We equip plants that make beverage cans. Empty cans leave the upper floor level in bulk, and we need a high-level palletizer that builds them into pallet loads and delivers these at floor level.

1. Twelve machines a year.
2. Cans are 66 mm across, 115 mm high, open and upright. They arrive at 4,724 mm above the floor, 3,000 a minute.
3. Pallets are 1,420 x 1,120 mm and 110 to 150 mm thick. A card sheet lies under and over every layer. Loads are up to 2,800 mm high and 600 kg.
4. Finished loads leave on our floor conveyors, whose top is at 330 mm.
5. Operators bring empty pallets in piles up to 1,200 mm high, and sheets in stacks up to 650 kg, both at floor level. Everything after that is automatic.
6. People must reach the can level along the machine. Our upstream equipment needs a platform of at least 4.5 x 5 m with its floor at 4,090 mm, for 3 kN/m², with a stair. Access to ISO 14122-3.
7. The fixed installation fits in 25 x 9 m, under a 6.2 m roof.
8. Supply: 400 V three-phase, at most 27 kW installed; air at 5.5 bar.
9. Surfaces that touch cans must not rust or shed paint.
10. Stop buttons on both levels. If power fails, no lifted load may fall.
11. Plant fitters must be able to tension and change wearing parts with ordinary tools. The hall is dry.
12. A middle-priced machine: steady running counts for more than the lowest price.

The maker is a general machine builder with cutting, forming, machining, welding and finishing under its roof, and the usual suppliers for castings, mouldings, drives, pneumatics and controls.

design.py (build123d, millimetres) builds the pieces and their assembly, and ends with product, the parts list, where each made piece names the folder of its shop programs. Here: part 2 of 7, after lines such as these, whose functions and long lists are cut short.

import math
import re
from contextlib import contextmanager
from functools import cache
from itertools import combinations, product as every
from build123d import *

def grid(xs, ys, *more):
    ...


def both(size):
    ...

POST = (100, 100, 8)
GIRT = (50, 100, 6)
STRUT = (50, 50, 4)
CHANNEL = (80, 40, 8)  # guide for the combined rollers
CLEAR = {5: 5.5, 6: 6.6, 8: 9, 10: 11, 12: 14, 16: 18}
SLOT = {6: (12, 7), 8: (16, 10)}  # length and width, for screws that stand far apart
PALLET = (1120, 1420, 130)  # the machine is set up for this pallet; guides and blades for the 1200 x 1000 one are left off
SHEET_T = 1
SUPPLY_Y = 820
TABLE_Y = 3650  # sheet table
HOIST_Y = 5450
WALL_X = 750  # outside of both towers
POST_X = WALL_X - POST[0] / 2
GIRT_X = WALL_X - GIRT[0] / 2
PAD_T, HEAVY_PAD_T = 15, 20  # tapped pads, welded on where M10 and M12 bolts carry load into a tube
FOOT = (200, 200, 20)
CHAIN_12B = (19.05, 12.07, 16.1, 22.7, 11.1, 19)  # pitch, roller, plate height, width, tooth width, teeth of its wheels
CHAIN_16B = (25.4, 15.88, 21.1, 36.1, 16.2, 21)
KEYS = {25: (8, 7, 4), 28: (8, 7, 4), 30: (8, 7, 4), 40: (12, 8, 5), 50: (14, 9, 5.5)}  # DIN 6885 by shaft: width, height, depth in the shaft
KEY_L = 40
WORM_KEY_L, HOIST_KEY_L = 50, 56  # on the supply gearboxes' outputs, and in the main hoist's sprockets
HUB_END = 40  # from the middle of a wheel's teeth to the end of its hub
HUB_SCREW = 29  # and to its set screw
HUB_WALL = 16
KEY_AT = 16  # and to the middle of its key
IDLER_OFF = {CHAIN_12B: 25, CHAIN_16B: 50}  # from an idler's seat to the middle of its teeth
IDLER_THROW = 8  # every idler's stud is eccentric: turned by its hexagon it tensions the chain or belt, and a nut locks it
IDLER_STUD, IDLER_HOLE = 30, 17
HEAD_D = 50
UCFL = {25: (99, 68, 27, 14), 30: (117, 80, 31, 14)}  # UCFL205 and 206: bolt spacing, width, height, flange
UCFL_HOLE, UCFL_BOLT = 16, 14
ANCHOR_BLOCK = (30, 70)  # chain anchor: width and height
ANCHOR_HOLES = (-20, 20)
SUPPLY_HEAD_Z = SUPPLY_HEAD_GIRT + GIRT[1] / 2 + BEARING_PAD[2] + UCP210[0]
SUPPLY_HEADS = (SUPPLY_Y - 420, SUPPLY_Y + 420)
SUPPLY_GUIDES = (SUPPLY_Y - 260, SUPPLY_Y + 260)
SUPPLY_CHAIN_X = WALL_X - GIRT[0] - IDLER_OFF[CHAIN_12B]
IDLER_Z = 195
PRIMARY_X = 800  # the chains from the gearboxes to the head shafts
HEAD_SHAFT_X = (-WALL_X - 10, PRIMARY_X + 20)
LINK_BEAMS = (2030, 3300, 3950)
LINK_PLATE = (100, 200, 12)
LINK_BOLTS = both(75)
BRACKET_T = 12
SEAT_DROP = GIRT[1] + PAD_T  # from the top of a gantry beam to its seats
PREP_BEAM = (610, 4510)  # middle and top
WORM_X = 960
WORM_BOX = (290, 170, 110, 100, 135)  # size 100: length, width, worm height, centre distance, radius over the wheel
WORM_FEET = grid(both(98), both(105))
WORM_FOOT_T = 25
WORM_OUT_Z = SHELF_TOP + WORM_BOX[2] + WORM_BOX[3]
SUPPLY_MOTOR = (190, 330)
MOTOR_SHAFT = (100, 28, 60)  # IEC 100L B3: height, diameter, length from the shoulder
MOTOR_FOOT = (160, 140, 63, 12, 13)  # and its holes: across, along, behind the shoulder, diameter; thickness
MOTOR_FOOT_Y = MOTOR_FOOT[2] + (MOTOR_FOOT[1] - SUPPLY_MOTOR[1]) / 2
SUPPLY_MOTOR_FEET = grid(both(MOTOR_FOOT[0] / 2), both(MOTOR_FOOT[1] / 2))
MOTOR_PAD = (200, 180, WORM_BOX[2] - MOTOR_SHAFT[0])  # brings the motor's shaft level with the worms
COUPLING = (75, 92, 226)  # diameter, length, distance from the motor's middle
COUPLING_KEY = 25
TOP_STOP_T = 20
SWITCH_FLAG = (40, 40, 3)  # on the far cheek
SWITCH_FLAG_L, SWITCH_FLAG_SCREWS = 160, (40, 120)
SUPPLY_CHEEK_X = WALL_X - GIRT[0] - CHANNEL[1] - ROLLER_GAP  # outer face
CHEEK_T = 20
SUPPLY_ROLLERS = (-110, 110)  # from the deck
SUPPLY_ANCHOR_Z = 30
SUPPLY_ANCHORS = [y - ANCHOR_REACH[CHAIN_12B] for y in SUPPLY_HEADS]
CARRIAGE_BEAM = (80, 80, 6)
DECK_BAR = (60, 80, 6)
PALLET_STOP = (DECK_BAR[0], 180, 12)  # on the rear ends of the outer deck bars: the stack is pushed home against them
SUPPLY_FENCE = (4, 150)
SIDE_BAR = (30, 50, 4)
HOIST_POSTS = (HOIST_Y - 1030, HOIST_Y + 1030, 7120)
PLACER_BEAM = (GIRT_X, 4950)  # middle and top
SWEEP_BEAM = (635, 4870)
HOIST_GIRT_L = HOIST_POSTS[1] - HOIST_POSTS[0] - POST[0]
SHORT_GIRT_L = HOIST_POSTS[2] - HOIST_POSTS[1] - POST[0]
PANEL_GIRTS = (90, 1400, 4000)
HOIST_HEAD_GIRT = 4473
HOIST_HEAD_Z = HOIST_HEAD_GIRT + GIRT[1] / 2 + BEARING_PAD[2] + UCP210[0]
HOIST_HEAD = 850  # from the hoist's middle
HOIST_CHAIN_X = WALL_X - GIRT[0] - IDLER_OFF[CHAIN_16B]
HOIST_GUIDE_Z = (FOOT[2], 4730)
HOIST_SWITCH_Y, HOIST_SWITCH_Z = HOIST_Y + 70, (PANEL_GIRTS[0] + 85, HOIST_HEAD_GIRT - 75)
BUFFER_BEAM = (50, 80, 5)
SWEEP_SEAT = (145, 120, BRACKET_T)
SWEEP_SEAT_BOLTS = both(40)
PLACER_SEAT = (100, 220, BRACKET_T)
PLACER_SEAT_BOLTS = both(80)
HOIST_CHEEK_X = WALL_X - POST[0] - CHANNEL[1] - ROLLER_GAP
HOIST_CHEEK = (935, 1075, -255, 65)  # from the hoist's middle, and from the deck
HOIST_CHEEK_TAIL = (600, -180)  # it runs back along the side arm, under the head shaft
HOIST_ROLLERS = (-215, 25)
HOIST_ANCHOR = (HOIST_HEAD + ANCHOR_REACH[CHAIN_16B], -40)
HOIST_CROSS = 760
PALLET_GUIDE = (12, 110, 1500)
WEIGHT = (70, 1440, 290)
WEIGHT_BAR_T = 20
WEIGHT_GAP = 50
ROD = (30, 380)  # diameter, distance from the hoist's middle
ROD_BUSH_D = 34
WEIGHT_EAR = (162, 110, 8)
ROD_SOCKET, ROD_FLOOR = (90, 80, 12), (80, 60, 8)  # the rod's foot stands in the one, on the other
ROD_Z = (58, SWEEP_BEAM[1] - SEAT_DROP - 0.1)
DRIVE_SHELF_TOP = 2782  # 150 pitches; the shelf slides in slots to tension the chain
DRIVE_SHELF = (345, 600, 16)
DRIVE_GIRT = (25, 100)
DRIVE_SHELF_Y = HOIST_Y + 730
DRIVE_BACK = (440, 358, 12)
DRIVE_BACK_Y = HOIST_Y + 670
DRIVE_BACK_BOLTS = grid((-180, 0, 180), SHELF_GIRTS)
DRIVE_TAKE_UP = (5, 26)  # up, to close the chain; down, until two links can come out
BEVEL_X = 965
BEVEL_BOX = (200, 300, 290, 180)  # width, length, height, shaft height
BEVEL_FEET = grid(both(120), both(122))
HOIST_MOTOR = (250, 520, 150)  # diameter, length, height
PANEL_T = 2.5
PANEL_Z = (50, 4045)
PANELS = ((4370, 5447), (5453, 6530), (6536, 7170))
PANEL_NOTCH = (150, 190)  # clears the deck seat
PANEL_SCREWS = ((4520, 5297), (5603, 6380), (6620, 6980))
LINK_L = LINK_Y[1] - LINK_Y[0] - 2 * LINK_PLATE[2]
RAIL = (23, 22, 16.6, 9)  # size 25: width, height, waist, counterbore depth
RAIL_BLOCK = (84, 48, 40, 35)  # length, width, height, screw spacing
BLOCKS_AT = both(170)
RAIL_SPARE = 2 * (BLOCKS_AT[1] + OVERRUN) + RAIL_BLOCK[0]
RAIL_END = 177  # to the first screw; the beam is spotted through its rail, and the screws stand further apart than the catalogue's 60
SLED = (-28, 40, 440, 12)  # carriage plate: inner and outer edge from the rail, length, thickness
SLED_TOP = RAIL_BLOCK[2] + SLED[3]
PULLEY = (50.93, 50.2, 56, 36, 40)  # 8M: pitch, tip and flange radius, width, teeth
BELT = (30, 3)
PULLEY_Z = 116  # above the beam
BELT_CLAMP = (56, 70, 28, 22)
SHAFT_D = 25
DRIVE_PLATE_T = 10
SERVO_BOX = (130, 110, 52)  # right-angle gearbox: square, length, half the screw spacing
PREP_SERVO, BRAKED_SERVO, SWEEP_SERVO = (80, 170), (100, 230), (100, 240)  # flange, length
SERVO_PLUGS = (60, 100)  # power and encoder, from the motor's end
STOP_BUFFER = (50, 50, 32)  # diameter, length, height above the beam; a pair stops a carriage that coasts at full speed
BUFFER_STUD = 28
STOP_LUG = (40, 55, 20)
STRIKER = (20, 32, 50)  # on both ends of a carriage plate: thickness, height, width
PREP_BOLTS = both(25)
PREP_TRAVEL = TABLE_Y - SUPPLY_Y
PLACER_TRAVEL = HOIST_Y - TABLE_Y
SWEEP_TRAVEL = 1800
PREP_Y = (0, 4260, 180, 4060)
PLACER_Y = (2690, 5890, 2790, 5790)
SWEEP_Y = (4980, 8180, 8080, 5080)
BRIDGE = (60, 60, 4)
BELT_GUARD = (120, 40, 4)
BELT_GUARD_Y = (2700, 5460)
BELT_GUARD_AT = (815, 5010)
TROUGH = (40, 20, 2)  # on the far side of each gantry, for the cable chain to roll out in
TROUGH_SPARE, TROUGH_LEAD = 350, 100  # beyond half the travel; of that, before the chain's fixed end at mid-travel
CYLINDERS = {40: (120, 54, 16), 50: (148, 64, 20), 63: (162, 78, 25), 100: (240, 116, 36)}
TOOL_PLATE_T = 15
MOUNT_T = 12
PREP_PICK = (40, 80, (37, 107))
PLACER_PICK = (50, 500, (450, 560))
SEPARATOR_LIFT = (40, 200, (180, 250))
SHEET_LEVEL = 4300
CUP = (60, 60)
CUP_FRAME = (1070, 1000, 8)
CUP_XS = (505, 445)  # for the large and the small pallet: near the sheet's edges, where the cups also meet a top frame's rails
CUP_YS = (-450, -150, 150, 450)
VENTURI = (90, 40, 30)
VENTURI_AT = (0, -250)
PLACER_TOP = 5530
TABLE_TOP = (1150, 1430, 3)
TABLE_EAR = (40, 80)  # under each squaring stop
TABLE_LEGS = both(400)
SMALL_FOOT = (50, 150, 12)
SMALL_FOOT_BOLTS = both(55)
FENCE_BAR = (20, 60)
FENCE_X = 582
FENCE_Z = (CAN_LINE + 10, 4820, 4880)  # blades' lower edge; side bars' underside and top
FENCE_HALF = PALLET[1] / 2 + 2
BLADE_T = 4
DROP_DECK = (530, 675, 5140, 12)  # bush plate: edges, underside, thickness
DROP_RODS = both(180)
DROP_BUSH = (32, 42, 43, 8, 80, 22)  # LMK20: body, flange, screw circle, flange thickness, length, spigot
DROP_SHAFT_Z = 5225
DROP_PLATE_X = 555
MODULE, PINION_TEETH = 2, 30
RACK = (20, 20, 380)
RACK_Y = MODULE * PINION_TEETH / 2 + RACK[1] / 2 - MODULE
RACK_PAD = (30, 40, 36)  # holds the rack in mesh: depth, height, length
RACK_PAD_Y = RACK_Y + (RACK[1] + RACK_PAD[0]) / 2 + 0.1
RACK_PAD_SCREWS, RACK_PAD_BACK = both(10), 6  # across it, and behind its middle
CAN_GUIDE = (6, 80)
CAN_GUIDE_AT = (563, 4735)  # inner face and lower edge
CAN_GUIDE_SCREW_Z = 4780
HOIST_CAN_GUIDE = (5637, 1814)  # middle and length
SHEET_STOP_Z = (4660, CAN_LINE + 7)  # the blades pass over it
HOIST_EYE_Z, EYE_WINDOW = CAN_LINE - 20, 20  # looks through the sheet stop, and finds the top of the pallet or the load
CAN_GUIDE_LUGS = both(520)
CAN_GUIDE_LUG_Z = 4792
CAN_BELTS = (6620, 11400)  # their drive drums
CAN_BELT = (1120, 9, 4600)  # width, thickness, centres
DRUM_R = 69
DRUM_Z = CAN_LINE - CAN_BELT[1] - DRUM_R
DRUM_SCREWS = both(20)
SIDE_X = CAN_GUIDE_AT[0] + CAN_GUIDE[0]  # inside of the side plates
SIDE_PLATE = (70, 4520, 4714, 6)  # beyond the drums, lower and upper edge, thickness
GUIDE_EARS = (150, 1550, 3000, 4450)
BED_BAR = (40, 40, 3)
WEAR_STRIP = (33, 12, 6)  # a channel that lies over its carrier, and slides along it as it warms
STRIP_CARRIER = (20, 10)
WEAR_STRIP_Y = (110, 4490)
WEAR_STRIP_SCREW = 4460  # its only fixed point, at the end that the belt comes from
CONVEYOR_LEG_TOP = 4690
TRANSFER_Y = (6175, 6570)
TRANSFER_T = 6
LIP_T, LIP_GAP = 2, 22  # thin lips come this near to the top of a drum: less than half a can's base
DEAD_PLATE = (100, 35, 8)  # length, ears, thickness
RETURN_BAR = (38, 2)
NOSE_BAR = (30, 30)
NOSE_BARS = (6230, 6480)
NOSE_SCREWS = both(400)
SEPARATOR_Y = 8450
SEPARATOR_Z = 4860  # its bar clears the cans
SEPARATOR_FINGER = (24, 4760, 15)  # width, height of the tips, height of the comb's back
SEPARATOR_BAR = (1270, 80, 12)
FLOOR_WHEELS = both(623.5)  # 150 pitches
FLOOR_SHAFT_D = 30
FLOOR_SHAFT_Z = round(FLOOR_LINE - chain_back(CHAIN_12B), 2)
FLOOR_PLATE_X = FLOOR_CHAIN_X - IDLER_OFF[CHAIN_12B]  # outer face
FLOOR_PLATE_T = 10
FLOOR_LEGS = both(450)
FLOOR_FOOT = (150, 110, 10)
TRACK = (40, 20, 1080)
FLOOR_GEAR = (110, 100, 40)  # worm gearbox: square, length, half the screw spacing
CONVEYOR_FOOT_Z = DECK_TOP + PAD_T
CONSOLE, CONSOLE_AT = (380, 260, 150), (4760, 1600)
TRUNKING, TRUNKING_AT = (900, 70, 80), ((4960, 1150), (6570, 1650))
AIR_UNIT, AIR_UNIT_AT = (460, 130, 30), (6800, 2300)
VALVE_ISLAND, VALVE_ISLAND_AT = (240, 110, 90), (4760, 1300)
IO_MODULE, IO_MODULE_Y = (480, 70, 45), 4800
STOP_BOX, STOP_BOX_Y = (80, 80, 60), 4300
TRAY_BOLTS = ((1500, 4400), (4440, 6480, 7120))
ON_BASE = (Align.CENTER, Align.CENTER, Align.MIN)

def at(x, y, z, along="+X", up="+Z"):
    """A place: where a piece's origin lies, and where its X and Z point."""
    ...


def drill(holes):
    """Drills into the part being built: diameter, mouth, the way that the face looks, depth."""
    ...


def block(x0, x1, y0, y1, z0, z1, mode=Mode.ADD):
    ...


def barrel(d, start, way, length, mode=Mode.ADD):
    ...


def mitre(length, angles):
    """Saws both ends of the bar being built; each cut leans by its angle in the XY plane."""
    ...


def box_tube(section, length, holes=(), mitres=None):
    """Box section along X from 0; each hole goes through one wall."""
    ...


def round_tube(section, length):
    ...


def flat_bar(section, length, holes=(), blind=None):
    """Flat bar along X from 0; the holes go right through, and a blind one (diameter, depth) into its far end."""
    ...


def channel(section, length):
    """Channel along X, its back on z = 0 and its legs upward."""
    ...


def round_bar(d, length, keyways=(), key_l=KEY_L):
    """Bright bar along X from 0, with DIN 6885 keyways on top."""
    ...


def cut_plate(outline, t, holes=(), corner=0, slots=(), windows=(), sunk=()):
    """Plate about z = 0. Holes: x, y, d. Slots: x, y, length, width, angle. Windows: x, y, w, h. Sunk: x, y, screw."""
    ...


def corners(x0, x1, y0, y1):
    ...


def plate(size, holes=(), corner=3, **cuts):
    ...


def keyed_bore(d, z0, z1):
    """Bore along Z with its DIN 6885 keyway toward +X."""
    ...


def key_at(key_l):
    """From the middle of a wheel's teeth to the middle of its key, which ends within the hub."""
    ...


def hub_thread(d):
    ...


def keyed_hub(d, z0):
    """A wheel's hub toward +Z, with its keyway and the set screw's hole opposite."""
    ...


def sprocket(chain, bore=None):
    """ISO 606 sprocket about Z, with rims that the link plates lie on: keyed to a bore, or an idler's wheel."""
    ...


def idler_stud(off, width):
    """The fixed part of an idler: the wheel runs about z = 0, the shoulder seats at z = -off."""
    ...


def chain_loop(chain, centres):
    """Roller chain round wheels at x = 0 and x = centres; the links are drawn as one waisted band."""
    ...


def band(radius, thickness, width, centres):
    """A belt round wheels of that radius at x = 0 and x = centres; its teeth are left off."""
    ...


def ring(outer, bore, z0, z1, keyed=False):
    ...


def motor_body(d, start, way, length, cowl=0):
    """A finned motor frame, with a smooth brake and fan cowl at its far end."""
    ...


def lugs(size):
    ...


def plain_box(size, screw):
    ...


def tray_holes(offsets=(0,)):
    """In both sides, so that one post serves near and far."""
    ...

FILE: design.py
# ---------------------------------------------------------------- Supply hoist

def make_supply_cheek():
    rollers = [(y - SUPPLY_Y, z, CLEAR[16]) for y in SUPPLY_GUIDES for z in SUPPLY_ROLLERS]
    anchors = [(y - SUPPLY_Y, SUPPLY_ANCHOR_Z + dz, CLEAR[12]) for y in SUPPLY_ANCHORS for dz in ANCHOR_HOLES]
    shape = [(-530, -160), (470, -160), (470, 80), (350, 80), (305, 155), (215, 155), (130, 0), (-130, 0), (-215, 155), (-305, 155), (-350, 80), (-530, 80)]
    return cut_plate(shape, CHEEK_T, rollers + anchors + [(0, z - SWITCH_FLAG_L, 8) for z in SWITCH_FLAG_SCREWS], 10)


def make_supply_cross_member():
    return box_tube(CARRIAGE_BEAM, 2 * (SUPPLY_CHEEK_X - CHEEK_T))


def make_switch_flag():
    return box_tube(SWITCH_FLAG, SWITCH_FLAG_L, [(face, z, 0, d) for z in SWITCH_FLAG_SCREWS for face, d in (("+Z", CLEAR[8]), ("-Z", 16))])


def make_supply_deck_bar():
    return box_tube(DECK_BAR, PALLET[1])


def make_pallet_stop():
    return plate(PALLET_STOP, corner=2 * DECK_BAR[2])


def make_supply_side_bar():
    return box_tube(SIDE_BAR, PALLET[1], [("+Y", x, 0, 8) for x in (150, PALLET[1] - 150)])


def make_supply_fence():
    return plate((PALLET[1], SUPPLY_FENCE[1], SUPPLY_FENCE[0]), corner=20, slots=grid(both(PALLET[1] / 2 - 150), [-55], *SLOT[8], 0))


def anchor_threads():
    return [(12, (x, 0, 0), "-Z", 22) for x in ANCHOR_HOLES]


def chain_anchor(depth):
    """Takes both ends of a lift chain; it stands on z = 0 and its length lies along X."""
    with BuildPart() as anchor:
        Box(ANCHOR_BLOCK[1], ANCHOR_BLOCK[0], depth, align=ON_BASE)
        chamfer(anchor.edges().group_by(Axis.Z)[-1].filter_by(Axis.Y), 5)
        drill(anchor_threads())
    return anchor.part


def make_chain_anchor_12b():
    return chain_anchor(42)


def head_keyways(chain_x, key_l=KEY_L):
    key = key_at(key_l)
    return [x - HEAD_SHAFT_X[0] for x in (key - chain_x, chain_x - key, PRIMARY_X - key)]


def make_supply_head_shaft():
    return round_bar(HEAD_D, HEAD_SHAFT_X[1] - HEAD_SHAFT_X[0], head_keyways(SUPPLY_CHAIN_X))


def make_supply_head_sprocket():
    return sprocket(CHAIN_12B, HEAD_D)


def make_supply_drive_sprocket():
    return sprocket(CHAIN_12B, 40)


def make_supply_lift_chain():
    return chain_loop(CHAIN_12B, SUPPLY_HEAD_Z - IDLER_Z)


def make_supply_drive_chain():
    return chain_loop(CHAIN_12B, SUPPLY_HEAD_Z - WORM_OUT_Z)


def make_worm_gearbox():
    length, width, worm_z, centres, radius = WORM_BOX
    wheel_z = worm_z + centres
    with BuildPart() as case:  # it stands on z = 0; the worm lies along Y, the wheel's shaft along X
        with BuildSketch():
            RectangleRounded(width + 60, length, 15)
        extrude(amount=WORM_FOOT_T)
        with BuildSketch(Plane.YZ) as side:
            with Locations((0, WORM_FOOT_T)):
                Rectangle(length - 20, wheel_z + radius - WORM_FOOT_T, align=(Align.CENTER, Align.MIN))
            fillet(side.vertices().group_by(Axis.Y)[-1], 90)
        extrude(amount=width / 2 - 18, both=True)
        barrel(200, (8 - width / 2, 0, wheel_z), "+X", width - 16)  # wheel covers
        barrel(95, (-width / 2 - 12, 0, wheel_z), "+X", width + 24)  # bearing bosses
        barrel(105, (0, -length / 2, worm_z), "+Y", length)  # worm bearing caps
        block(8 - width / 2, width / 2 - 8, -6, 6, WORM_FOOT_T, wheel_z)  # ribs
        for k in range(6):  # cover screws
            a = math.radians(60 * k)
            barrel(16, (2 - width / 2, 82 * math.cos(a), wheel_z + 82 * math.sin(a)), "+X", width - 4)
        barrel(26, (0, 0, wheel_z + radius), "+Z", 20)  # breather
        barrel(40.1, (-width, 0, wheel_z), "+X", 2 * width, Mode.SUBTRACT)
        barrel(159.1, (-15.05, 0, wheel_z), "+X", 30.1, Mode.SUBTRACT)
        barrel(25.1, (0, -length, worm_z), "+Y", 2 * length, Mode.SUBTRACT)
        barrel(40.1, (0, -40.05, worm_z), "+Y", 80.1, Mode.SUBTRACT)
        drill([(15, (x, y, WORM_FOOT_T), "+Z", WORM_FOOT_T) for x, y in WORM_FEET])
    return case.part


def shaft_keyway(d, x, y, z, angle=0, key_l=KEY_L):
    """A keyway on top of a level shaft at height z."""
    width, _, depth = KEYS[d]
    with BuildSketch(Plane(origin=(x, y, z + d / 2 - depth))) as slot:
        SlotOverall(key_l, width, rotation=angle)
    extrude(slot.sketch, amount=depth, mode=Mode.SUBTRACT)


def make_worm_wheel_shaft():
    z = WORM_BOX[2] + WORM_BOX[3]
    with BuildPart() as shaft:
        barrel(40, (PRIMARY_X - 15 - WORM_X, 0, z), "+X", WORM_X - PRIMARY_X + 15 + WORM_BOX[1] / 2 + 16)
        barrel(159, (-15, 0, z), "+X", 30)
        shaft_keyway(40, PRIMARY_X + key_at(WORM_KEY_L) - WORM_X, 0, z, key_l=WORM_KEY_L)
    return shaft.part


def make_worm_shaft():
    reach = SUPPLY_Y - SUPPLY_HEADS[0] - COUPLING[2] - 2
    with BuildPart() as shaft:
        barrel(25, (0, -WORM_BOX[0] / 2, WORM_BOX[2]), "+Y", WORM_BOX[0] / 2 + reach)
        barrel(40, (0, -40, WORM_BOX[2]), "+Y", 80)
        shaft_keyway(25, 0, reach + 2 - COUPLING_KEY, WORM_BOX[2], 90)
    return shaft.part


def make_supply_motor():
    d, length = SUPPLY_MOTOR
    z, (hole, t) = MOTOR_SHAFT[0], MOTOR_FOOT[3:]
    feet = [(x, MOTOR_FOOT_Y + y, t) for x, y in SUPPLY_MOTOR_FEET]
    with BuildPart() as motor:
        motor_body(d, (0, -length / 2, z), "+Y", length, 100)
        with Locations((0, MOTOR_FOOT_Y)):
            Box(*MOTOR_PAD[:2], t, align=ON_BASE)
            Box(110, MOTOR_FOOT[1], 40, align=ON_BASE)
        block(-55, 55, -110, 10, z + 70, z + 150)  # terminal box
        barrel(MOTOR_SHAFT[1] + 0.1, (0, -length, z), "+Y", 2 * length, Mode.SUBTRACT)
        barrel(90.1, (0, -70.05, z), "+Y", 140.1, Mode.SUBTRACT)
        drill([(hole, mouth, "+Z", t) for mouth in feet])
        drill([(22, mouth, "-Z", 38) for mouth in feet])  # the fins stand back from the bolts
    return motor.part


def make_supply_motor_rotor():
    z, d, end = MOTOR_SHAFT
    reach = SUPPLY_MOTOR[1] / 2 + end
    with BuildPart() as rotor:
        barrel(d, (0, -reach, z), "+Y", 2 * reach)
        barrel(90, (0, -70, z), "+Y", 140)
        for y in both(COUPLING[2] - COUPLING_KEY):
            shaft_keyway(d, 0, y, z, 90)
    return rotor.part


def coupling_threads():
    return [(8, (-28.5, 0, z), "-X", 17) for z in both(COUPLING[1] / 2 - 8)]


def make_shaft_coupling():
    d, length, _ = COUPLING
    with BuildPart() as coupling:
        Cylinder(d / 2, length - 30)
        Cylinder(28.5, length)
        keyed_bore(MOTOR_SHAFT[1], -length / 2, 0)
        keyed_bore(25, 0, length / 2)
        drill(coupling_threads())
    return coupling.part


# ---------------------------------------------------------------- Main tower and link frames

def make_placer_post():
    return box_tube(POST, PLACER_BEAM[1] - SEAT_DROP - BRACKET_T - FOOT[2], tray_holes(both(TRAY_BOLTS[1][0] - HOIST_POSTS[0])))


def make_sweep_post():
    return box_tube(POST, SWEEP_BEAM[1] - SEAT_DROP - BRACKET_T - FOOT[2], tray_holes())


def make_tower_tie():
    return box_tube(POST, 2 * (WALL_X - GIRT[0]))


def girt_holes(ys, start, d):
    return [("-Y", y - start - POST[0] / 2, 0, d) for y in ys]


def make_hoist_girt():
    return box_tube(GIRT, HOIST_GIRT_L, girt_holes(PANEL_SCREWS[0] + PANEL_SCREWS[1], HOIST_POSTS[0], 8))


def make_drive_girt():
    return flat_bar(DRIVE_GIRT, HOIST_GIRT_L, girt_holes({DRIVE_BACK_Y + y for y, _ in DRIVE_BACK_BOLTS}, HOIST_POSTS[0], 12))


def make_head_girt():
    return box_tube(GIRT, HOIST_GIRT_L)


def make_short_girt():
    return box_tube(GIRT, SHORT_GIRT_L, girt_holes(PANEL_SCREWS[2], HOIST_POSTS[1], 8))


def make_hoist_guide():
    return channel(CHANNEL, HOIST_GUIDE_Z[1] - HOIST_GUIDE_Z[0])


def make_hoist_buffer_beam():
    return box_tube(BUFFER_BEAM, 2 * (WALL_X - GIRT[0]))


def make_hoist_top_stop():
    return plate((80, 60, TOP_STOP_T), [(-15, 0, 10)])


def make_rod_socket():
    return plate(ROD_SOCKET, [(ROD_SOCKET[0] / 2 - IDLER_OFF[CHAIN_16B], 0, ROD[0] + 0.5)])


def make_rod_floor():
    return plate(ROD_FLOOR)


def make_sweep_stub():
    return box_tube(STRUT, SWEEP_BEAM[1] - SEAT_DROP - BRACKET_T - HOIST_HEAD_GIRT - GIRT[1] / 2)


def make_sweep_seat():
    middle = WALL_X - SWEEP_SEAT[0] / 2
    return plate(SWEEP_SEAT, grid([SWEEP_BEAM[0] - middle], SWEEP_SEAT_BOLTS, CLEAR[10]) + [(HOIST_CHAIN_X - middle, 0, ROD[0] + 0.5)])


def make_placer_seat():
    return plate(PLACER_SEAT, grid([GIRT_X - POST_X], PLACER_SEAT_BOLTS, CLEAR[10]))


def make_link_plate():
    return plate(LINK_PLATE, grid([0], LINK_BOLTS, CLEAR[12]))


def make_link_pad():
    return plate((*LINK_PLATE[:2], HEAVY_PAD_T), grid([0], LINK_BOLTS, 12))


def make_link_beam():
    return box_tube(GIRT, LINK_L)


def make_low_link_upright():
    return box_tube(STRUT, LINK_BEAMS[1] - LINK_BEAMS[0] - GIRT[1])


def make_link_hanger():
    return box_tube(STRUT, LINK_BEAMS[2] - LINK_BEAMS[1] - GIRT[1])


def make_placer_upright():
    return box_tube(STRUT, PLACER_BEAM[1] - SEAT_DROP - BRACKET_T - LINK_BEAMS[2] - GIRT[1] / 2)


def make_prep_upright():
    return box_tube(STRUT, PREP_BEAM[1] - SEAT_DROP - BRACKET_T - LINK_BEAMS[2] - GIRT[1] / 2)


def make_prep_seat():
    return plate((170, 100, BRACKET_T), grid([PREP_BEAM[0] - WALL_X + 85], PREP_BOLTS, CLEAR[10]))


def panel(k, more, notch=None):
    """A side panel in the machine's y and z, counted from its lower corner."""
    y0, y1 = PANELS[k]
    holes = [(y - y0, z - PANEL_Z[0], d) for y, z, d in more if y0 < y < y1]
    slots = [(y - y0, z - PANEL_Z[0], *SLOT[8], 90) for y, z in grid(PANEL_SCREWS[k], PANEL_GIRTS)]
    w, h = y1 - y0, PANEL_Z[1] - PANEL_Z[0]
    corner = [(w, h - notch[1]), (w - notch[0], h - notch[1]), (w - notch[0], h)] if notch else [(w, h)]
    return cut_plate([(0, 0), (w, 0), *corner, (0, h)], PANEL_T, holes, 5, slots)


def fitting_holes():
    """Tapped holes for what hangs on the near panels, and the passages for a switch's plug and the drive shelf's bolts."""
    level = [(y + dy, z, 6) for size, (y, z) in [(CONSOLE, CONSOLE_AT), (VALVE_ISLAND, VALVE_ISLAND_AT), *[(TRUNKING, spot) for spot in TRUNKING_AT]] for dy in lugs(size)]
    upright = [(AIR_UNIT_AT[0], AIR_UNIT_AT[1] + dz, 6) for dz in lugs(AIR_UNIT)]
    return level + upright + [(HOIST_SWITCH_Y, HOIST_SWITCH_Z[0], 30)] + [(DRIVE_BACK_Y + y, z, CLEAR[12]) for y, z in DRIVE_BACK_BOLTS]


def make_console_panel():
    return panel(0, fitting_holes())


def make_drive_panel():
    return panel(1, fitting_holes())


def make_narrow_panel():
    return panel(2, fitting_holes(), PANEL_NOTCH)


# ---------------------------------------------------------------- Main hoist

def make_hoist_side_arm():
    return box_tube(CARRIAGE_BEAM, 2 * HOIST_CROSS + CARRIAGE_BEAM[0])


def make_hoist_cross_member():
    return box_tube(CARRIAGE_BEAM, 2 * (HOIST_CHEEK_X - CHEEK_T - CARRIAGE_BEAM[0]))


def make_hoist_deck_bar():
    return box_tube(DECK_BAR, 2 * HOIST_CROSS + CARRIAGE_BEAM[0])


def make_pallet_guide():
    """Both ends are mitred, to lead in a pallet that comes up to 12 off the middle."""
    with BuildPart() as guide:
        add(flat_bar(PALLET_GUIDE[:2], PALLET_GUIDE[2] + 40).moved(Location((-20, 0, 0))))
        mitre(PALLET_GUIDE[2], (60, 60))
    return guide.part


def make_hoist_cheek():
    near, far, low, high = HOIST_CHEEK
    rollers = grid([HOIST_POSTS[1] - HOIST_Y - near], HOIST_ROLLERS, CLEAR[16])
    anchor = [(HOIST_ANCHOR[0] - near, HOIST_ANCHOR[1] + dz, CLEAR[12]) for dz in ANCHOR_HOLES]
    tail, tail_low = HOIST_CHEEK_TAIL[0] - near, HOIST_CHEEK_TAIL[1]
    shape = [(tail, tail_low), (tail + 210, tail_low), (0, low), (far - near, low), (far - near, high), (0, high), (0, -DECK_BAR[1]), (tail, -DECK_BAR[1])]
    return cut_plate(shape, CHEEK_T, rollers + anchor, 8)


def make_chain_anchor_16b():
    return chain_anchor(WEIGHT[0])


def make_middle_weight():
    return plate((2 * ROD[1] - WEIGHT_GAP, WEIGHT[2], WEIGHT[0]), corner=0)


def make_end_weight():
    return plate((WEIGHT[1] / 2 - ROD[1] - WEIGHT_GAP / 2, WEIGHT[2], WEIGHT[0]), corner=0)


def make_weight_bar():
    return flat_bar((WEIGHT[0], WEIGHT_BAR_T), WEIGHT[1], [("+Z", WEIGHT[1] / 2 + y, 0, ROD_BUSH_D) for y in both(ROD[1])])


def make_weight_ear():
    return plate(WEIGHT_EAR, sunk=grid([57], ANCHOR_HOLES, 12))


def make_weight_bush():
    """It is drawn as pressed in, at the size of its H7 bore."""
    return ring(ROD_BUSH_D, ROD[0] + 0.1, -WEIGHT_BAR_T / 2, WEIGHT_BAR_T / 2)


def make_weight_rod():
    return round_bar(ROD[0], ROD_Z[1] - ROD_Z[0])


def make_hoist_head_shaft():
    return round_bar(HEAD_D, HEAD_SHAFT_X[1] - HEAD_SHAFT_X[0], head_keyways(HOIST_CHAIN_X, HOIST_KEY_L), HOIST_KEY_L)


def make_hoist_sprocket():
    return sprocket(CHAIN_16B, HEAD_D)


def make_idler_stud_16b():
    return idler_stud(IDLER_OFF[CHAIN_16B], CHAIN_16B[3])


def make_idler_sprocket_16b():
    return sprocket(CHAIN_16B)


def make_hoist_lift_chain():
    return chain_loop(CHAIN_16B, HOIST_HEAD_Z - IDLER_Z)


def make_hoist_drive_chain():
    return chain_loop(CHAIN_16B, HOIST_HEAD_Z - DRIVE_SHELF_TOP - BEVEL_BOX[3])


def make_drive_back_plate():
    middle, (up, down) = DRIVE_SHELF_TOP - DRIVE_SHELF[2] - DRIVE_BACK[1] / 2, DRIVE_TAKE_UP
    return plate(DRIVE_BACK, corner=8, slots=[(y, z + (down - up) / 2 - middle, CLEAR[12] + up + down, CLEAR[12], 90) for y, z in DRIVE_BACK_BOLTS])


def make_drive_shelf():
    middle = WALL_X + PANEL_T + DRIVE_SHELF[0] / 2 + 5
    return plate(DRIVE_SHELF, [(BEVEL_X - middle + x, HOIST_Y + HOIST_HEAD - DRIVE_SHELF_Y + y, 16) for x, y in BEVEL_FEET], 10)


def make_drive_gusset():
    return cut_plate([(0, 0), (0, -330), (20, -330), (320, -20), (320, 0)], 12)


def make_hoist_gearmotor():
    width, length, height, shaft_z = BEVEL_BOX
    d, motor_l, motor_z = HOIST_MOTOR
    with BuildPart() as case:  # it stands on z = 0; the output lies along X, the motor toward -Y
        block(-width / 2 - 40, width / 2 + 40, -length / 2, length / 2, 0, WORM_FOOT_T)
        with BuildSketch(Plane.YZ) as side:
            Rectangle(length, height, align=(Align.CENTER, Align.MIN))
            fillet(side.vertices().group_by(Axis.Y)[-1], 80)
        extrude(amount=width / 2, both=True)
        barrel(140, (-width / 2 - 10, 0, shaft_z), "+X", width + 20)
        barrel(d - 40, (0, 10 - length / 2, motor_z), "-Y", 50)
        motor_body(d, (0, -length / 2 - 40, motor_z), "-Y", motor_l, 200)
        block(90, 165, -length / 2 - 260, -length / 2 - 110, motor_z - 60, motor_z + 60)  # terminal box
        barrel(HEAD_D + 0.1, (-width, 0, shaft_z), "+X", width + 60, Mode.SUBTRACT)
        barrel(160.1, (-20.05, 0, shaft_z), "+X", 40.1, Mode.SUBTRACT)
        drill([(CLEAR[16], (x, y, WORM_FOOT_T), "+Z", WORM_FOOT_T) for x, y in BEVEL_FEET])
    return case.part


def make_hoist_gearmotor_shaft():
    z, start = BEVEL_BOX[3], PRIMARY_X - 20 - BEVEL_X
    with BuildPart() as shaft:
        barrel(HEAD_D, (start, 0, z), "+X", 55 - start)
        barrel(160, (-20, 0, z), "+X", 40)
        shaft_keyway(HEAD_D, PRIMARY_X + key_at(HOIST_KEY_L) - BEVEL_X, 0, z, key_l=HOIST_KEY_L)
    return shaft.part


# ---------------------------------------------------------------- Belt gantries

def rail_screws(travel):
    """Where a rail's screws stand, from its start."""
    run = travel + RAIL_SPARE - 2 * RAIL_END
    count = round(run / 324)
    return [RAIL_END + run * k / count for k in range(count + 1)]


def gantry_beam(span, start, travel):
    return box_tube(GIRT, span[1] - span[0], [("+Z", start - RAIL_SPARE / 2 + y - span[0], 0, 6) for y in rail_screws(travel)])


def make_prep_beam():
    return gantry_beam(PREP_Y, SUPPLY_Y, PREP_TRAVEL)


def make_placer_beam():
    return gantry_beam(PLACER_Y, TABLE_Y, PLACER_TRAVEL)


def make_sweep_beam():
    return gantry_beam(SWEEP_Y, HOIST_Y, SWEEP_TRAVEL)


def seat_pad(bolts):
    return plate((GIRT[0], 2 * bolts[1] + 40, PAD_T), grid([0], bolts, 10))


def make_prep_pad():
    return seat_pad(PREP_BOLTS)


def make_placer_pad():
    return seat_pad(PLACER_SEAT_BOLTS)


def make_sweep_pad():
    return seat_pad(SWEEP_SEAT_BOLTS)


def make_short_trough():
    return channel(TROUGH, SWEEP_TRAVEL / 2 + TROUGH_SPARE)


def make_long_trough():
    return channel(TROUGH, PREP_TRAVEL / 2 + TROUGH_SPARE)


def drive_plate(below):
    """Takes a gear unit or a flange bearing about its origin; the shaft drops into the slot from above."""
    half = SERVO_BOX[0] / 2 + 5
    shape = [(-half, -below), (half, -below), (half, half), (16, half), (16, -16), (-16, -16), (-16, half), (-half, half)]
    holes = grid(both(SERVO_BOX[2]), both(SERVO_BOX[2]), CLEAR[8]) + grid(both(UCFL[SHAFT_D][0] / 2), [0], UCFL_BOLT)
    return cut_plate(shape, DRIVE_PLATE_T, holes, 5)


def make_gantry_drive_plate():
    return drive_plate(PULLEY_Z + 80)


def make_gantry_idler_plate():
    return cut_plate(corners(-40, 40, -PULLEY_Z - 80, 35), DRIVE_PLATE_T, [(0, IDLER_THROW, IDLER_HOLE)], 5)


def make_stop_lug():
    width, height, t = STOP_LUG
    return cut_plate(corners(*both(width / 2), 0, height), t, [(0, STOP_BUFFER[2], 10)], 2)


def make_striker():
    return flat_bar(STRIKER[:2], STRIKER[2])


def make_stop_buffer():
    with BuildPart() as buffer:
        barrel(STOP_BUFFER[0], (0, 0, 0), "+Z", STOP_BUFFER[1])
        barrel(10, (0, 0, 0), "-Z", BUFFER_STUD)
    return buffer.part


def rail_section(play):
    width, height, waist, _ = RAIL
    right = [(width / 2 + play, 0), (width / 2 + play, 6), (waist / 2 + play, 9), (waist / 2 + play, 13), (width / 2 + play, 16), (width / 2 + play, height + play)]
    return right + [(-y, z) for y, z in reversed(right)]


def profile_rail(travel):
    with BuildPart() as rail:
        with BuildSketch(Plane.YZ):
            Polygon(*rail_section(0), align=None)
        extrude(amount=travel + RAIL_SPARE, dir=(1, 0, 0))
        with Locations(*[(x, 0, RAIL[1]) for x in rail_screws(travel)]):
            CounterBoreHole(3.5, 5.5, RAIL[3])
    return rail.part


def block_threads():
    return [(6, (x, y, RAIL_BLOCK[2]), "+Z", 9) for x, y in grid(both(RAIL_BLOCK[3] / 2), both(RAIL_BLOCK[3] / 2))]


def rail_block():
    length, width, height, _ = RAIL_BLOCK
    with BuildPart() as part:
        block(-29, 29, -width / 2, width / 2, 5.5, height)
        block(-length / 2, length / 2, 1 - width / 2, width / 2 - 1, 5.5, height - 1)  # end caps with wipers
        with BuildSketch(Plane.YZ):
            Polygon(*rail_section(0.02), align=None)
        extrude(amount=length, both=True, mode=Mode.SUBTRACT)
        drill(block_threads())
    return part.part


def make_long_rail():
    return profile_rail(PREP_TRAVEL)


def make_long_rail_block():
    return rail_block()


def make_short_rail():
    return profile_rail(SWEEP_TRAVEL)


def make_short_rail_block():
    return rail_block()


def sled_screws():
    return [(x, y + dy) for y in BLOCKS_AT for x, dy in grid(both(RAIL_BLOCK[3] / 2), both(RAIL_BLOCK[3] / 2))]


def make_sled_plate():
    inner, outer, length, t = SLED
    holes = [(x, y, CLEAR[6]) for x, y in sled_screws()] + grid(both(BELT_CLAMP[3]), [0], 6)
    return cut_plate(corners(inner, outer, -length / 2, length / 2), t, holes, 3)


def make_belt_clamp():
    width, length, height, screw_x = BELT_CLAMP
    top = PULLEY_Z - PULLEY[1] - SLED_TOP
    with BuildPart() as clamp:
        Box(width, length, height, align=ON_BASE)
        block(-BELT[0] / 2 - 0.5, BELT[0] / 2 + 0.5, -length, length, top - BELT[1] - 0.02, top + 0.02, Mode.SUBTRACT)
        drill([(CLEAR[6], (x, 0, height), "+Z", height) for x in both(screw_x)])
    return clamp.part


def pulley(keyed):
    _, tip, flange, width, teeth = PULLEY
    with BuildPart() as wheel:
        with BuildSketch():
            Circle(tip - 0.03)
            with PolarLocations(tip, teeth):
                Rectangle(6.6, 4.6, mode=Mode.SUBTRACT)
        extrude(amount=width / 2 - 1, both=True)
        for z in (-width / 2, width / 2 - 2):
            barrel(2 * flange, (0, 0, z), "+Z", 2)
        if keyed:
            keyed_hub(SHAFT_D, -width / 2)
        else:
            Cylinder(17.55, width, mode=Mode.SUBTRACT)
    return wheel.part


def make_drive_pulley():
    return pulley(True)


def make_idler_pulley_stud():
    return idler_stud(GIRT[0] / 2, PULLEY[3])


def make_idler_pulley():
    return pulley(False)


def make_long_timing_belt():
    return band(PULLEY[1], BELT[1], BELT[0], PREP_Y[3] - PREP_Y[2])


def make_short_timing_belt():
    return band(PULLEY[1], BELT[1], BELT[0], PLACER_Y[3] - PLACER_Y[2])


def cross_shaft(wheel_x, plate_x):
    """A shaft for two wheels at plus and minus wheel_x, and a gear unit inside the far plate."""
    half = wheel_x + HUB_END - 1
    return round_bar(SHAFT_D, 2 * half, [half + x for x in (*both(wheel_x + KEY_AT), SERVO_BOX[1] / 2 - plate_x)])


def plate_face(beam_x):
    return beam_x - GIRT[0] / 2 - DRIVE_PLATE_T


def make_prep_shaft():
    return cross_shaft(PREP_BEAM[0], plate_face(PREP_BEAM[0]))


def make_placer_shaft():
    return cross_shaft(PLACER_BEAM[0], plate_face(PLACER_BEAM[0]))


def make_sweep_shaft():
    return cross_shaft(SWEEP_BEAM[0], plate_face(SWEEP_BEAM[0]))


def make_drop_shaft():
    return cross_shaft(FENCE_X, DROP_PLATE_X - DRIVE_PLATE_T)


def servo_threads():
    return [(8, (x, y, 0), "-Z", 16) for x, y in grid(both(SERVO_BOX[2]), both(SERVO_BOX[2]))]


def servo_unit(flange, length):
    """Right-angle gearbox, its flange on z = 0 and its hollow shaft along Z, with the servo motor toward +X."""
    square, depth, _ = SERVO_BOX
    with BuildPart() as case:
        with BuildSketch():
            RectangleRounded(square, square, 8)
        extrude(amount=depth)
        with BuildSketch(Plane.YZ.offset(square / 2)) as body:
            with Locations((0, depth / 2)):
                Rectangle(flange, flange)
            chamfer(body.vertices(), flange / 8)
        extrude(amount=length - 35)
        barrel(flange - 10, (square / 2, 0, depth / 2), "+X", length)  # encoder
        for back in SERVO_PLUGS:
            barrel(24, (square / 2 + length - back, 0, depth / 2), "+Z", flange / 2 + 25)
        barrel(45.1, (0, 0, 0), "+Z", depth, Mode.SUBTRACT)
        barrel(80.1, (0, 0, 39.95), "+Z", 30.1, Mode.SUBTRACT)
        drill(servo_threads())
    return case.part


def hollow_shaft(bore, length):
    with BuildPart() as sleeve:
        barrel(45, (0, 0, 0.5), "+Z", length - 0.5)
        barrel(80, (0, 0, 40), "+Z", 30)  # the wheel's teeth are left off
        keyed_bore(bore, 0, length)
    return sleeve.part


def make_prep_servo():
    return servo_unit(*PREP_SERVO)


def make_prep_servo_output():
    return hollow_shaft(SHAFT_D, SERVO_BOX[1])


def make_braked_servo():
    return servo_unit(*BRAKED_SERVO)


def make_braked_servo_output():
    return hollow_shaft(SHAFT_D, SERVO_BOX[1])


def make_sweep_servo():
    return servo_unit(*SWEEP_SERVO)


def make_sweep_servo_output():
    return hollow_shaft(SHAFT_D, SERVO_BOX[1])


def make_belt_guard():
    with BuildPart() as guard:
        add(channel(BELT_GUARD, BELT_GUARD_Y[1] - BELT_GUARD_Y[0]))
        ys = [y + dy for size, y in ((IO_MODULE, IO_MODULE_Y), (STOP_BOX, STOP_BOX_Y)) for dy in lugs(size)]
        drill([(6, (y - BELT_GUARD_Y[0], 0, 0), "-Z", BELT_GUARD[2]) for y in ys])
    return guard.part


def make_guard_stay():
    reach, rise = BELT_GUARD_AT[0] - WALL_X, BELT_GUARD_AT[1] - PLACER_BEAM[1]
    return cut_plate([(0, -85), (reach, -85), (reach, rise), (reach - BELT_GUARD[1], rise), (reach - BELT_GUARD[1], -15), (0, -15)], 10)


# ---------------------------------------------------------------- Guided cylinders and sheet heads

def mount_holes(use):
    """A guided cylinder's fixing holes: across it, and behind its tool plate."""
    return grid(both(round(0.18 * CYLINDERS[use[0]][0])), use[2])


def tool_holes(use):
    width, depth, _ = CYLINDERS[use[0]]
    return grid(both(round(0.18 * width)), both(depth / 2 - 10))


def body_threads(use):
    return [(8, (x, CYLINDERS[use[0]][1] / 2, -back), "+Y", 16) for x, back in mount_holes(use)]


def tool_threads(use):
    return [(8, (x, y, 0), "+Z", TOOL_PLATE_T) for x, y in tool_holes(use)]


def cylinder_body(use):
    """A guided cylinder pushes toward +Z; drawn in, its tool plate's face is z = 0."""
    bore, stroke, _ = use
    width, depth, rod = CYLINDERS[bore]
    front, length = -TOOL_PLATE_T - 2, stroke + 70
    with BuildPart() as body:
        with BuildSketch(Plane.XY.offset(front)):
            RectangleRounded(width, depth, 5)
            with Locations((0, -depth / 2)):
                Rectangle(8, 10, mode=Mode.SUBTRACT)  # slot for the reed switches
        extrude(amount=-length)
        for x in (-0.36 * width, 0, 0.36 * width):
            barrel(rod + 0.1, (x, 0, front), "-Z", length - 5, Mode.SUBTRACT)
        barrel(rod + 10.1, (0, 0, front - 40), "-Z", stroke + 20, Mode.SUBTRACT)
        drill(body_threads(use))
    return body.part


def cylinder_rods(use):
    bore, stroke, _ = use
    width, depth, rod = CYLINDERS[bore]
    reach = TOOL_PLATE_T + 2 + stroke + 60
    with BuildPart() as rods:
        block(1 - width / 2, width / 2 - 1, 1 - depth / 2, depth / 2 - 1, -TOOL_PLATE_T, 0)
        for x in (-0.36 * width, 0, 0.36 * width):
            barrel(rod, (x, 0, 0), "-Z", reach)
        barrel(rod + 10, (0, 0, -reach), "+Z", 20)  # the piston, drawn small
        drill(tool_threads(use))
    return rods.part


def make_prep_cylinder():
    return cylinder_body(PREP_PICK)


def make_prep_cylinder_rods():
    return cylinder_rods(PREP_PICK)


def make_placer_cylinder():
    return cylinder_body(PLACER_PICK)


def make_placer_cylinder_rods():
    return cylinder_rods(PLACER_PICK)


def mount_plate(use, low, high):
    """Carries a guided cylinder; its y runs back from the tool plate."""
    half = CYLINDERS[use[0]][0] / 2 - 10
    return cut_plate(corners(-half, half, low, high), MOUNT_T, [(x, back, CLEAR[8]) for x, back in mount_holes(use)], 4)


def tool_face(use):
    """The height of a sheet head's tool plate, drawn in."""
    return SHEET_LEVEL + use[1] + CUP[1] + CUP_FRAME[2]


def prep_bridge_top():
    return PREP_BEAM[1] + 87 + BRIDGE[1]

def make_prep_mount():
    return mount_plate(PREP_PICK, 20, prep_bridge_top() - 10 - tool_face(PREP_PICK))


def make_placer_mount():
    return mount_plate(PLACER_PICK, 425, PLACER_TOP - 10 - tool_face(PLACER_PICK))


def make_prep_cheek():
    high = prep_bridge_top() + 5 - PREP_BEAM[1] - SLED_TOP
    return cut_plate([(-130, 0), (130, 0), (110, high), (25, high), (-130, 20)], 10)


def make_prep_bridge():
    return box_tube(BRIDGE, 2 * (PREP_BEAM[0] + SLED[1] - 10))


def make_placer_leg():
    return flat_bar((BRIDGE[0], 20), PLACER_TOP - PLACER_BEAM[1] - SLED_TOP)


def make_placer_bridge():
    return box_tube(BRIDGE, 2 * (PLACER_BEAM[0] + SLED[1] - 20))


def cup_frame(use):
    holes = grid([x for half in CUP_XS for x in both(half)], CUP_YS, 12) + [(x, y, CLEAR[8]) for x, y in tool_holes(use)] + [(VENTURI_AT[0], VENTURI_AT[1] + y, 6) for y in lugs(VENTURI)]
    return plate(CUP_FRAME, holes, 40, windows=[(x, y, 350, 230) for x in both(240) for y in (-300, 0, 300)])


def make_prep_cup_frame():
    return cup_frame(PREP_PICK)


def make_placer_cup_frame():
    return cup_frame(PLACER_PICK)


def make_suction_cup():
    d, height = CUP
    with BuildPart() as cup:
        with BuildSketch(Plane.XZ):
            Polygon((2.5, -8), (6, -8), (6, 0), (11, 0), (11, 22), (d / 2 - 3, 32), (17, 43), (d / 2, height), (d / 2 - 3, height), (13, 45), (2.5, 26), align=None)
        revolve(axis=Axis.Z)
    return cup.part


def make_venturi():
    return plain_box(VENTURI, 6)


def make_table_top():
    half, (out, width) = TABLE_TOP[0] / 2, TABLE_EAR
    ears = [(half + dx, y + dy * width / 2) for y in TABLE_LEGS for dx, dy in ((0, -1), (out, -1), (out, 1), (0, 1))]
    right = [(half, -TABLE_TOP[1] / 2), *ears, (half, TABLE_TOP[1] / 2)]
    return cut_plate(right + [(-x, y) for x, y in reversed(right)], TABLE_TOP[2], corner=10)


def make_table_beam():
    return box_tube(STRUT, 2 * WALL_X)


def make_table_leg():
    return box_tube(STRUT, SHEET_LEVEL - SHEET_T - TABLE_TOP[2] - STRUT[1] - LINK_BEAMS[2] - GIRT[1] / 2 - PAD_T - SMALL_FOOT[2])


def make_small_foot():
    return plate(SMALL_FOOT, grid([0], SMALL_FOOT_BOLTS, CLEAR[10]))


def make_small_pad():
    return plate((*SMALL_FOOT[:2], PAD_T), grid([0], SMALL_FOOT_BOLTS, 10))


def make_squaring_stop():
    return cut_plate([(0, 0), (45, 0), (45, 15), (20, 35), (8, 35), (0, 12)], 12)


# ---------------------------------------------------------------- Sweep and layer drop

def make_sweep_cheek():
    high = DROP_DECK[2] - SWEEP_BEAM[1] - SLED_TOP
    return plate((SLED[2], high, 10), corner=0, windows=[(x, 0, 150, high - 90) for x in both(100)])


def bush_screws():
    reach = DROP_BUSH[2] / 2 / math.sqrt(2)
    return [(-reach, -reach), (reach, reach)]


def make_bush_plate():
    inner, outer, _, t = DROP_DECK
    bushes = grid([0], DROP_RODS, DROP_BUSH[0] + 0.4) + [(x, y + dy, 5) for y in DROP_RODS for x, dy in bush_screws()]
    access = [(SWEEP_BEAM[0] - FENCE_X + x, y, 14) for x, y in sled_screws() + grid(both(BELT_CLAMP[3]), [0])]
    return cut_plate(corners(inner - FENCE_X, outer - FENCE_X, -SLED[2] / 2, SLED[2] / 2), t, bushes + access + grid(RACK_PAD_SCREWS, [RACK_PAD_Y + RACK_PAD_BACK], 6), 3, windows=[(0, RACK_Y + 3, 26, 34)])


def make_rack_pad():
    return flat_bar(RACK_PAD[:2], RACK_PAD[2], [("+Z", RACK_PAD[2] / 2 + x, RACK_PAD_BACK, CLEAR[6]) for x in RACK_PAD_SCREWS])


def make_sweep_tie():
    return box_tube(STRUT, 2 * DROP_DECK[1])


def make_drop_drive_plate():
    return drive_plate(DROP_SHAFT_Z - DROP_DECK[2] - DROP_DECK[3])


def make_drop_bush():
    d, flange, _, flange_t, length, spigot = DROP_BUSH
    with BuildPart() as bush:
        barrel(d, (0, 0, -spigot), "+Z", length)
        with BuildSketch():
            RectangleRounded(flange, flange, 5)
        extrude(amount=flange_t)
        barrel(20.04, (0, 0, -spigot), "+Z", length, Mode.SUBTRACT)
        drill([(CLEAR[5], (x, y, flange_t), "+Z", flange_t) for x, y in bush_screws()])
    return bush.part


END_THREAD = [(10, (0, 0, 0), "-Z", 25)]


def make_drop_rod():
    length = DROP_DECK[2] + DROP_DECK[3] + DROP_BUSH[4] - DROP_BUSH[5] - FENCE_Z[2]
    with BuildPart() as rod:
        barrel(20, (0, 0, 0), "+Z", length)
        barrel(DROP_BUSH[0], (0, 0, length), "+Z", 10)
        drill(END_THREAD)
    return rod.part


def make_drop_rack():
    width, depth, length = RACK
    pitch, flank = math.pi * MODULE, math.tan(math.radians(20))
    tip, root = -depth / 2, -depth / 2 + 2.25 * MODULE
    gaps = [z for z in (DROP_SHAFT_Z - FENCE_Z[2] + pitch * k for k in range(-48, 6)) if z < length - 3]
    wide, narrow = pitch / 4 + MODULE * flank + 0.08, pitch / 4 - 1.25 * MODULE * flank + 0.08
    teeth = [p for z in gaps for p in ((tip, z - wide), (root, z - narrow), (root, z + narrow), (tip, z + wide))]
    with BuildPart() as rack:
        with BuildSketch(Plane.YZ):
            Polygon((depth / 2, 0), (depth / 2, length), (tip, length), *reversed(teeth), (tip, 0), align=None)
        extrude(amount=width / 2, both=True)
        drill(END_THREAD)
    return rack.part


def make_drop_pinion():
    r = MODULE * PINION_TEETH / 2
    base, involute = r * math.cos(math.radians(20)), lambda a: math.tan(a) - a
    half = lambda radius: math.pi / (2 * PINION_TEETH) - 0.05 / r + involute(math.radians(20)) - involute(math.acos(min(base / radius, 1)))
    radii = (r - 1.25 * MODULE, base + 0.4, r, r + MODULE / 2, r + MODULE)
    tooth = [(radius, -half(radius)) for radius in radii] + [(radius, half(radius)) for radius in reversed(radii)]
    turns = [math.pi / 2 + math.tau * k / PINION_TEETH for k in range(PINION_TEETH)]
    with BuildPart() as gear:
        with BuildSketch():
            Polygon(*[(radius * math.cos(turn + a), radius * math.sin(turn + a)) for turn in turns for radius, a in tooth], align=None)
        extrude(amount=RACK[0] / 2, both=True)
        barrel(50, (0, 0, 0), "+Z", HUB_END)
        barrel(SHAFT_D + 2 * HUB_WALL, (0, 0, HUB_SCREW - 8), "+Z", 16)
        keyed_bore(SHAFT_D, -RACK[0] / 2, HUB_END)
        drill(hub_thread(SHAFT_D))
    return gear.part


def make_fence_bar():
    return flat_bar(FENCE_BAR, 2 * FENCE_HALF, [("+Z", FENCE_HALF + y, 0, CLEAR[10]) for y in (*DROP_RODS, RACK_Y)])


def make_sweep_blade():
    low, shoulder, top = [z - FENCE_Z[0] for z in FENCE_Z]
    half, ear = PALLET[0] / 2 - 2, FENCE_X + FENCE_BAR[0] / 2
    return cut_plate([(-half, low), (half, low), (half, shoulder), (ear, shoulder), (ear, top), (-ear, top), (-ear, shoulder), (-half, shoulder)], BLADE_T, corner=2)


def make_can_guide_lug():
    return flat_bar((30, 20), SWEEP_BEAM[0] - GIRT[0] / 2 - CAN_GUIDE_AT[0] - CAN_GUIDE[0], blind=(8, 20))


def make_hoist_can_guide():
    low = CAN_GUIDE_AT[1] - CAN_GUIDE_LUG_Z
    return cut_plate(corners(*both(HOIST_CAN_GUIDE[1] / 2), low, low + CAN_GUIDE[1]), CAN_GUIDE[0], corner=5, sunk=grid(CAN_GUIDE_LUGS, [0], 8))


def make_sheet_stop():
    """Joins the ends of the can guides, and keeps the sheet from sliding on with the cans."""
    (inner, guide_z), (low, high) = CAN_GUIDE_AT, SHEET_STOP_Z
    right = [(inner + 15, low), (inner + 15, guide_z + CAN_GUIDE[1] - 10), (inner, guide_z + CAN_GUIDE[1] - 10), (inner, high)]
    return cut_plate(right + [(-x, z) for x, z in reversed(right)], BLADE_T, [(0, HOIST_EYE_Z, EYE_WINDOW)], 2)


# ---------------------------------------------------------------- Can conveyors

def make_conveyor_side():
    spare, low, high, t = SIDE_PLATE
    low, high, ear, centres = low - DRUM_Z, high - DRUM_Z, CAN_GUIDE_SCREW_Z - DRUM_Z, CAN_BELT[2]
    top = [p for y in reversed(GUIDE_EARS) for p in ((y + 45, high), (y + 25, ear + 16), (y - 25, ear + 16), (y - 45, high))]
    holes = [(0, 0, 14)] + grid(DRUM_SCREWS, [0], CLEAR[10])
    holes += [(SEPARATOR_Y - CAN_BELTS[0] + y, SEPARATOR_Z - back - DRUM_Z, CLEAR[8]) for y, back in mount_holes(SEPARATOR_LIFT)]
    take_up = [(centres + y, 0, 16, CLEAR[10], 0) for y in DRUM_SCREWS]
    return cut_plate([(-spare, low), (centres + spare, low), (centres + spare, high), *top, (-spare, high)], t, holes, 4, take_up + grid(GUIDE_EARS, [ear], *SLOT[8], 0))


def make_bed_bar():
    return box_tube(BED_BAR, 2 * SIDE_X)


def make_conveyor_leg():
    return box_tube(STRUT, CONVEYOR_LEG_TOP - CONVEYOR_FOOT_Z - SMALL_FOOT[2])


def make_strip_carrier():
    return flat_bar(STRIP_CARRIER, WEAR_STRIP_Y[1] - WEAR_STRIP_Y[0], [("+Z", WEAR_STRIP_SCREW - WEAR_STRIP_Y[0], 0, 6)])


def make_wear_strip():
    with BuildPart() as strip:
        add(channel(WEAR_STRIP, WEAR_STRIP_Y[1] - WEAR_STRIP_Y[0]))
        with Locations(at(WEAR_STRIP_SCREW - WEAR_STRIP_Y[0], 0, 0, up="-Z")):
            CounterSinkHole(CLEAR[6] / 2, 1.12 * 6, None, 90)
    return strip.part


def drum_threads():
    return [(10, (sign * SIDE_X, y, 0), face, 18) for sign, face in ((1, "+X"), (-1, "-X")) for y in DRUM_SCREWS]


def drum_axle():
    with BuildPart() as axle:
        barrel(40, (-SIDE_X, 0, 0), "+X", 2 * SIDE_X)
        for x in (-SIDE_X, SIDE_X - 22):
            barrel(70, (x, 0, 0), "+X", 22)
        drill(drum_threads())
    return axle.part


def drum_shell():
    half = SIDE_X - 22.2
    with BuildPart() as shell:
        barrel(2 * DRUM_R - 14, (-half, 0, 0), "+X", 2 * half)
        for x in range(-525, 526, 150):  # sprocket rings; their teeth are left off
            barrel(2 * DRUM_R - 0.06, (x - 15, 0, 0), "+X", 30)
        barrel(40.1, (-half, 0, 0), "+X", 2 * half, Mode.SUBTRACT)
    return shell.part


def make_drum_motor_axle():
    return drum_axle()


def make_drum_motor_shell():
    return drum_shell()


def make_tail_drum_axle():
    return drum_axle()


def make_tail_drum_shell():
    return drum_shell()


def make_mat_top_chain():
    return band(DRUM_R, CAN_BELT[1], CAN_BELT[0], CAN_BELT[2])


def make_can_guide():
    across = CAN_GUIDE_SCREW_Z - CAN_GUIDE_AT[1] - CAN_GUIDE[1] / 2
    return flat_bar(CAN_GUIDE, CAN_BELT[2] + 2 * SIDE_PLATE[0], [("+Y", y + SIDE_PLATE[0], across, 8) for y in GUIDE_EARS])


def make_nose_arm():
    return flat_bar((SIDE_PLATE[3], NOSE_BAR[1]), CAN_BELTS[0] - SIDE_PLATE[0] - NOSE_BARS[0] + NOSE_BAR[0])


def make_nose_bar():
    return flat_bar(NOSE_BAR, 2 * SIDE_X, [("+Z", SIDE_X + x, 0, 8) for x in NOSE_SCREWS])


def make_transfer_plate():
    y0, y1 = TRANSFER_Y
    return cut_plate(corners(*both(CAN_GUIDE_AT[0] - 1), 0, y1 - y0), TRANSFER_T, corner=3, sunk=[(x, y - y0, 8) for x in NOSE_SCREWS for y in NOSE_BARS])


def make_transfer_lip():
    return cut_plate(corners(*both(CAN_GUIDE_AT[0] - 1), 0, CAN_BELTS[0] - LIP_GAP - TRANSFER_Y[1]), LIP_T)


def make_dead_plate_skin():
    return plate((2 * CAN_GUIDE_AT[0] - 4, CAN_BELTS[1] - CAN_BELTS[0] - CAN_BELT[2] - 2 * LIP_GAP, LIP_T))


def make_return_bar():
    return round_tube(RETURN_BAR, 2 * SIDE_X)


def make_dead_plate():
    """Carries the skin that bridges the gap between the two belts; its ears lie on the side plates."""
    length, ear, t = DEAD_PLATE
    inner, outer = CAN_GUIDE_AT[0] - 2, SIDE_X + SIDE_PLATE[3]
    right = [(inner, 0), (inner, length - ear), (outer, length - ear), (outer, length)]
    return cut_plate(right + [(-x, y) for x, y in reversed(right)], t)


def make_separator_cylinder():
    return cylinder_body(SEPARATOR_LIFT)


def make_separator_cylinder_rods():
    return cylinder_rods(SEPARATOR_LIFT)


def separator_screws():
    x = SIDE_X + SIDE_PLATE[3] + CYLINDERS[SEPARATOR_LIFT[0]][1] / 2
    return [(side + dx, y) for side in both(x) for y, dx in tool_holes(SEPARATOR_LIFT)]


def make_separator_bar():
    return plate(SEPARATOR_BAR, corner=6, slots=[(x, y, 12, CLEAR[8], 0) for x, y in separator_screws()])


def make_separator_comb():
    """Nested rows leave no straight gap, so its fingers dip into the open cans of a row of sixteen."""
    width, tips, back = SEPARATOR_FINGER
    tip, half = tips - SEPARATOR_Z, PALLET[0] / 2 - 2
    finger = ((-width / 2, -back), (-width / 2, tip + 25), (-3, tip), (3, tip), (width / 2, tip + 25), (width / 2, -back))
    fingers = [(x + dx, z) for x in can_row(PALLET[0], 1) for dx, z in finger]
    return cut_plate([(-half, 0), (-half, -back), *fingers, (half, -back), (half, 0)], BLADE_T)


# ---------------------------------------------------------------- Floor conveyors and pallet dispenser

def floor_gear_holes():
    return grid(both(FLOOR_GEAR[2]), both(FLOOR_GEAR[2]))


def make_floor_side():
    tail, head = FLOOR_WHEELS
    foot_z, top = FLOOR_FOOT[2] - FLOOR_SHAFT_Z, 55
    legs = [p for y in FLOOR_LEGS for p in ((y - 70, -90), (y - 45, foot_z), (y + 45, foot_z), (y + 70, -90))]
    holes = [(tail, IDLER_THROW, IDLER_HOLE), (head, 0, 42)] + [(head + y, z, CLEAR[8]) for y, z in floor_gear_holes()] + [(head + y, 0, UCFL_BOLT) for y in both(UCFL[FLOOR_SHAFT_D][0] / 2)]
    return cut_plate([(tail - 60, -90), *legs, (head + 76, -90), (head + 76, top), (tail - 60, top)], FLOOR_PLATE_T, holes)


def make_floor_foot():
    return plate(FLOOR_FOOT, [(45, 0, CLEAR[12])], 8)


def make_floor_tie():
    return box_tube(STRUT, 2 * (FLOOR_PLATE_X - FLOOR_PLATE_T))


def make_chain_track():
    return flat_bar(TRACK[:2], TRACK[2])


def floor_gear_x():
    return FLOOR_PLATE_T - FLOOR_PLATE_X
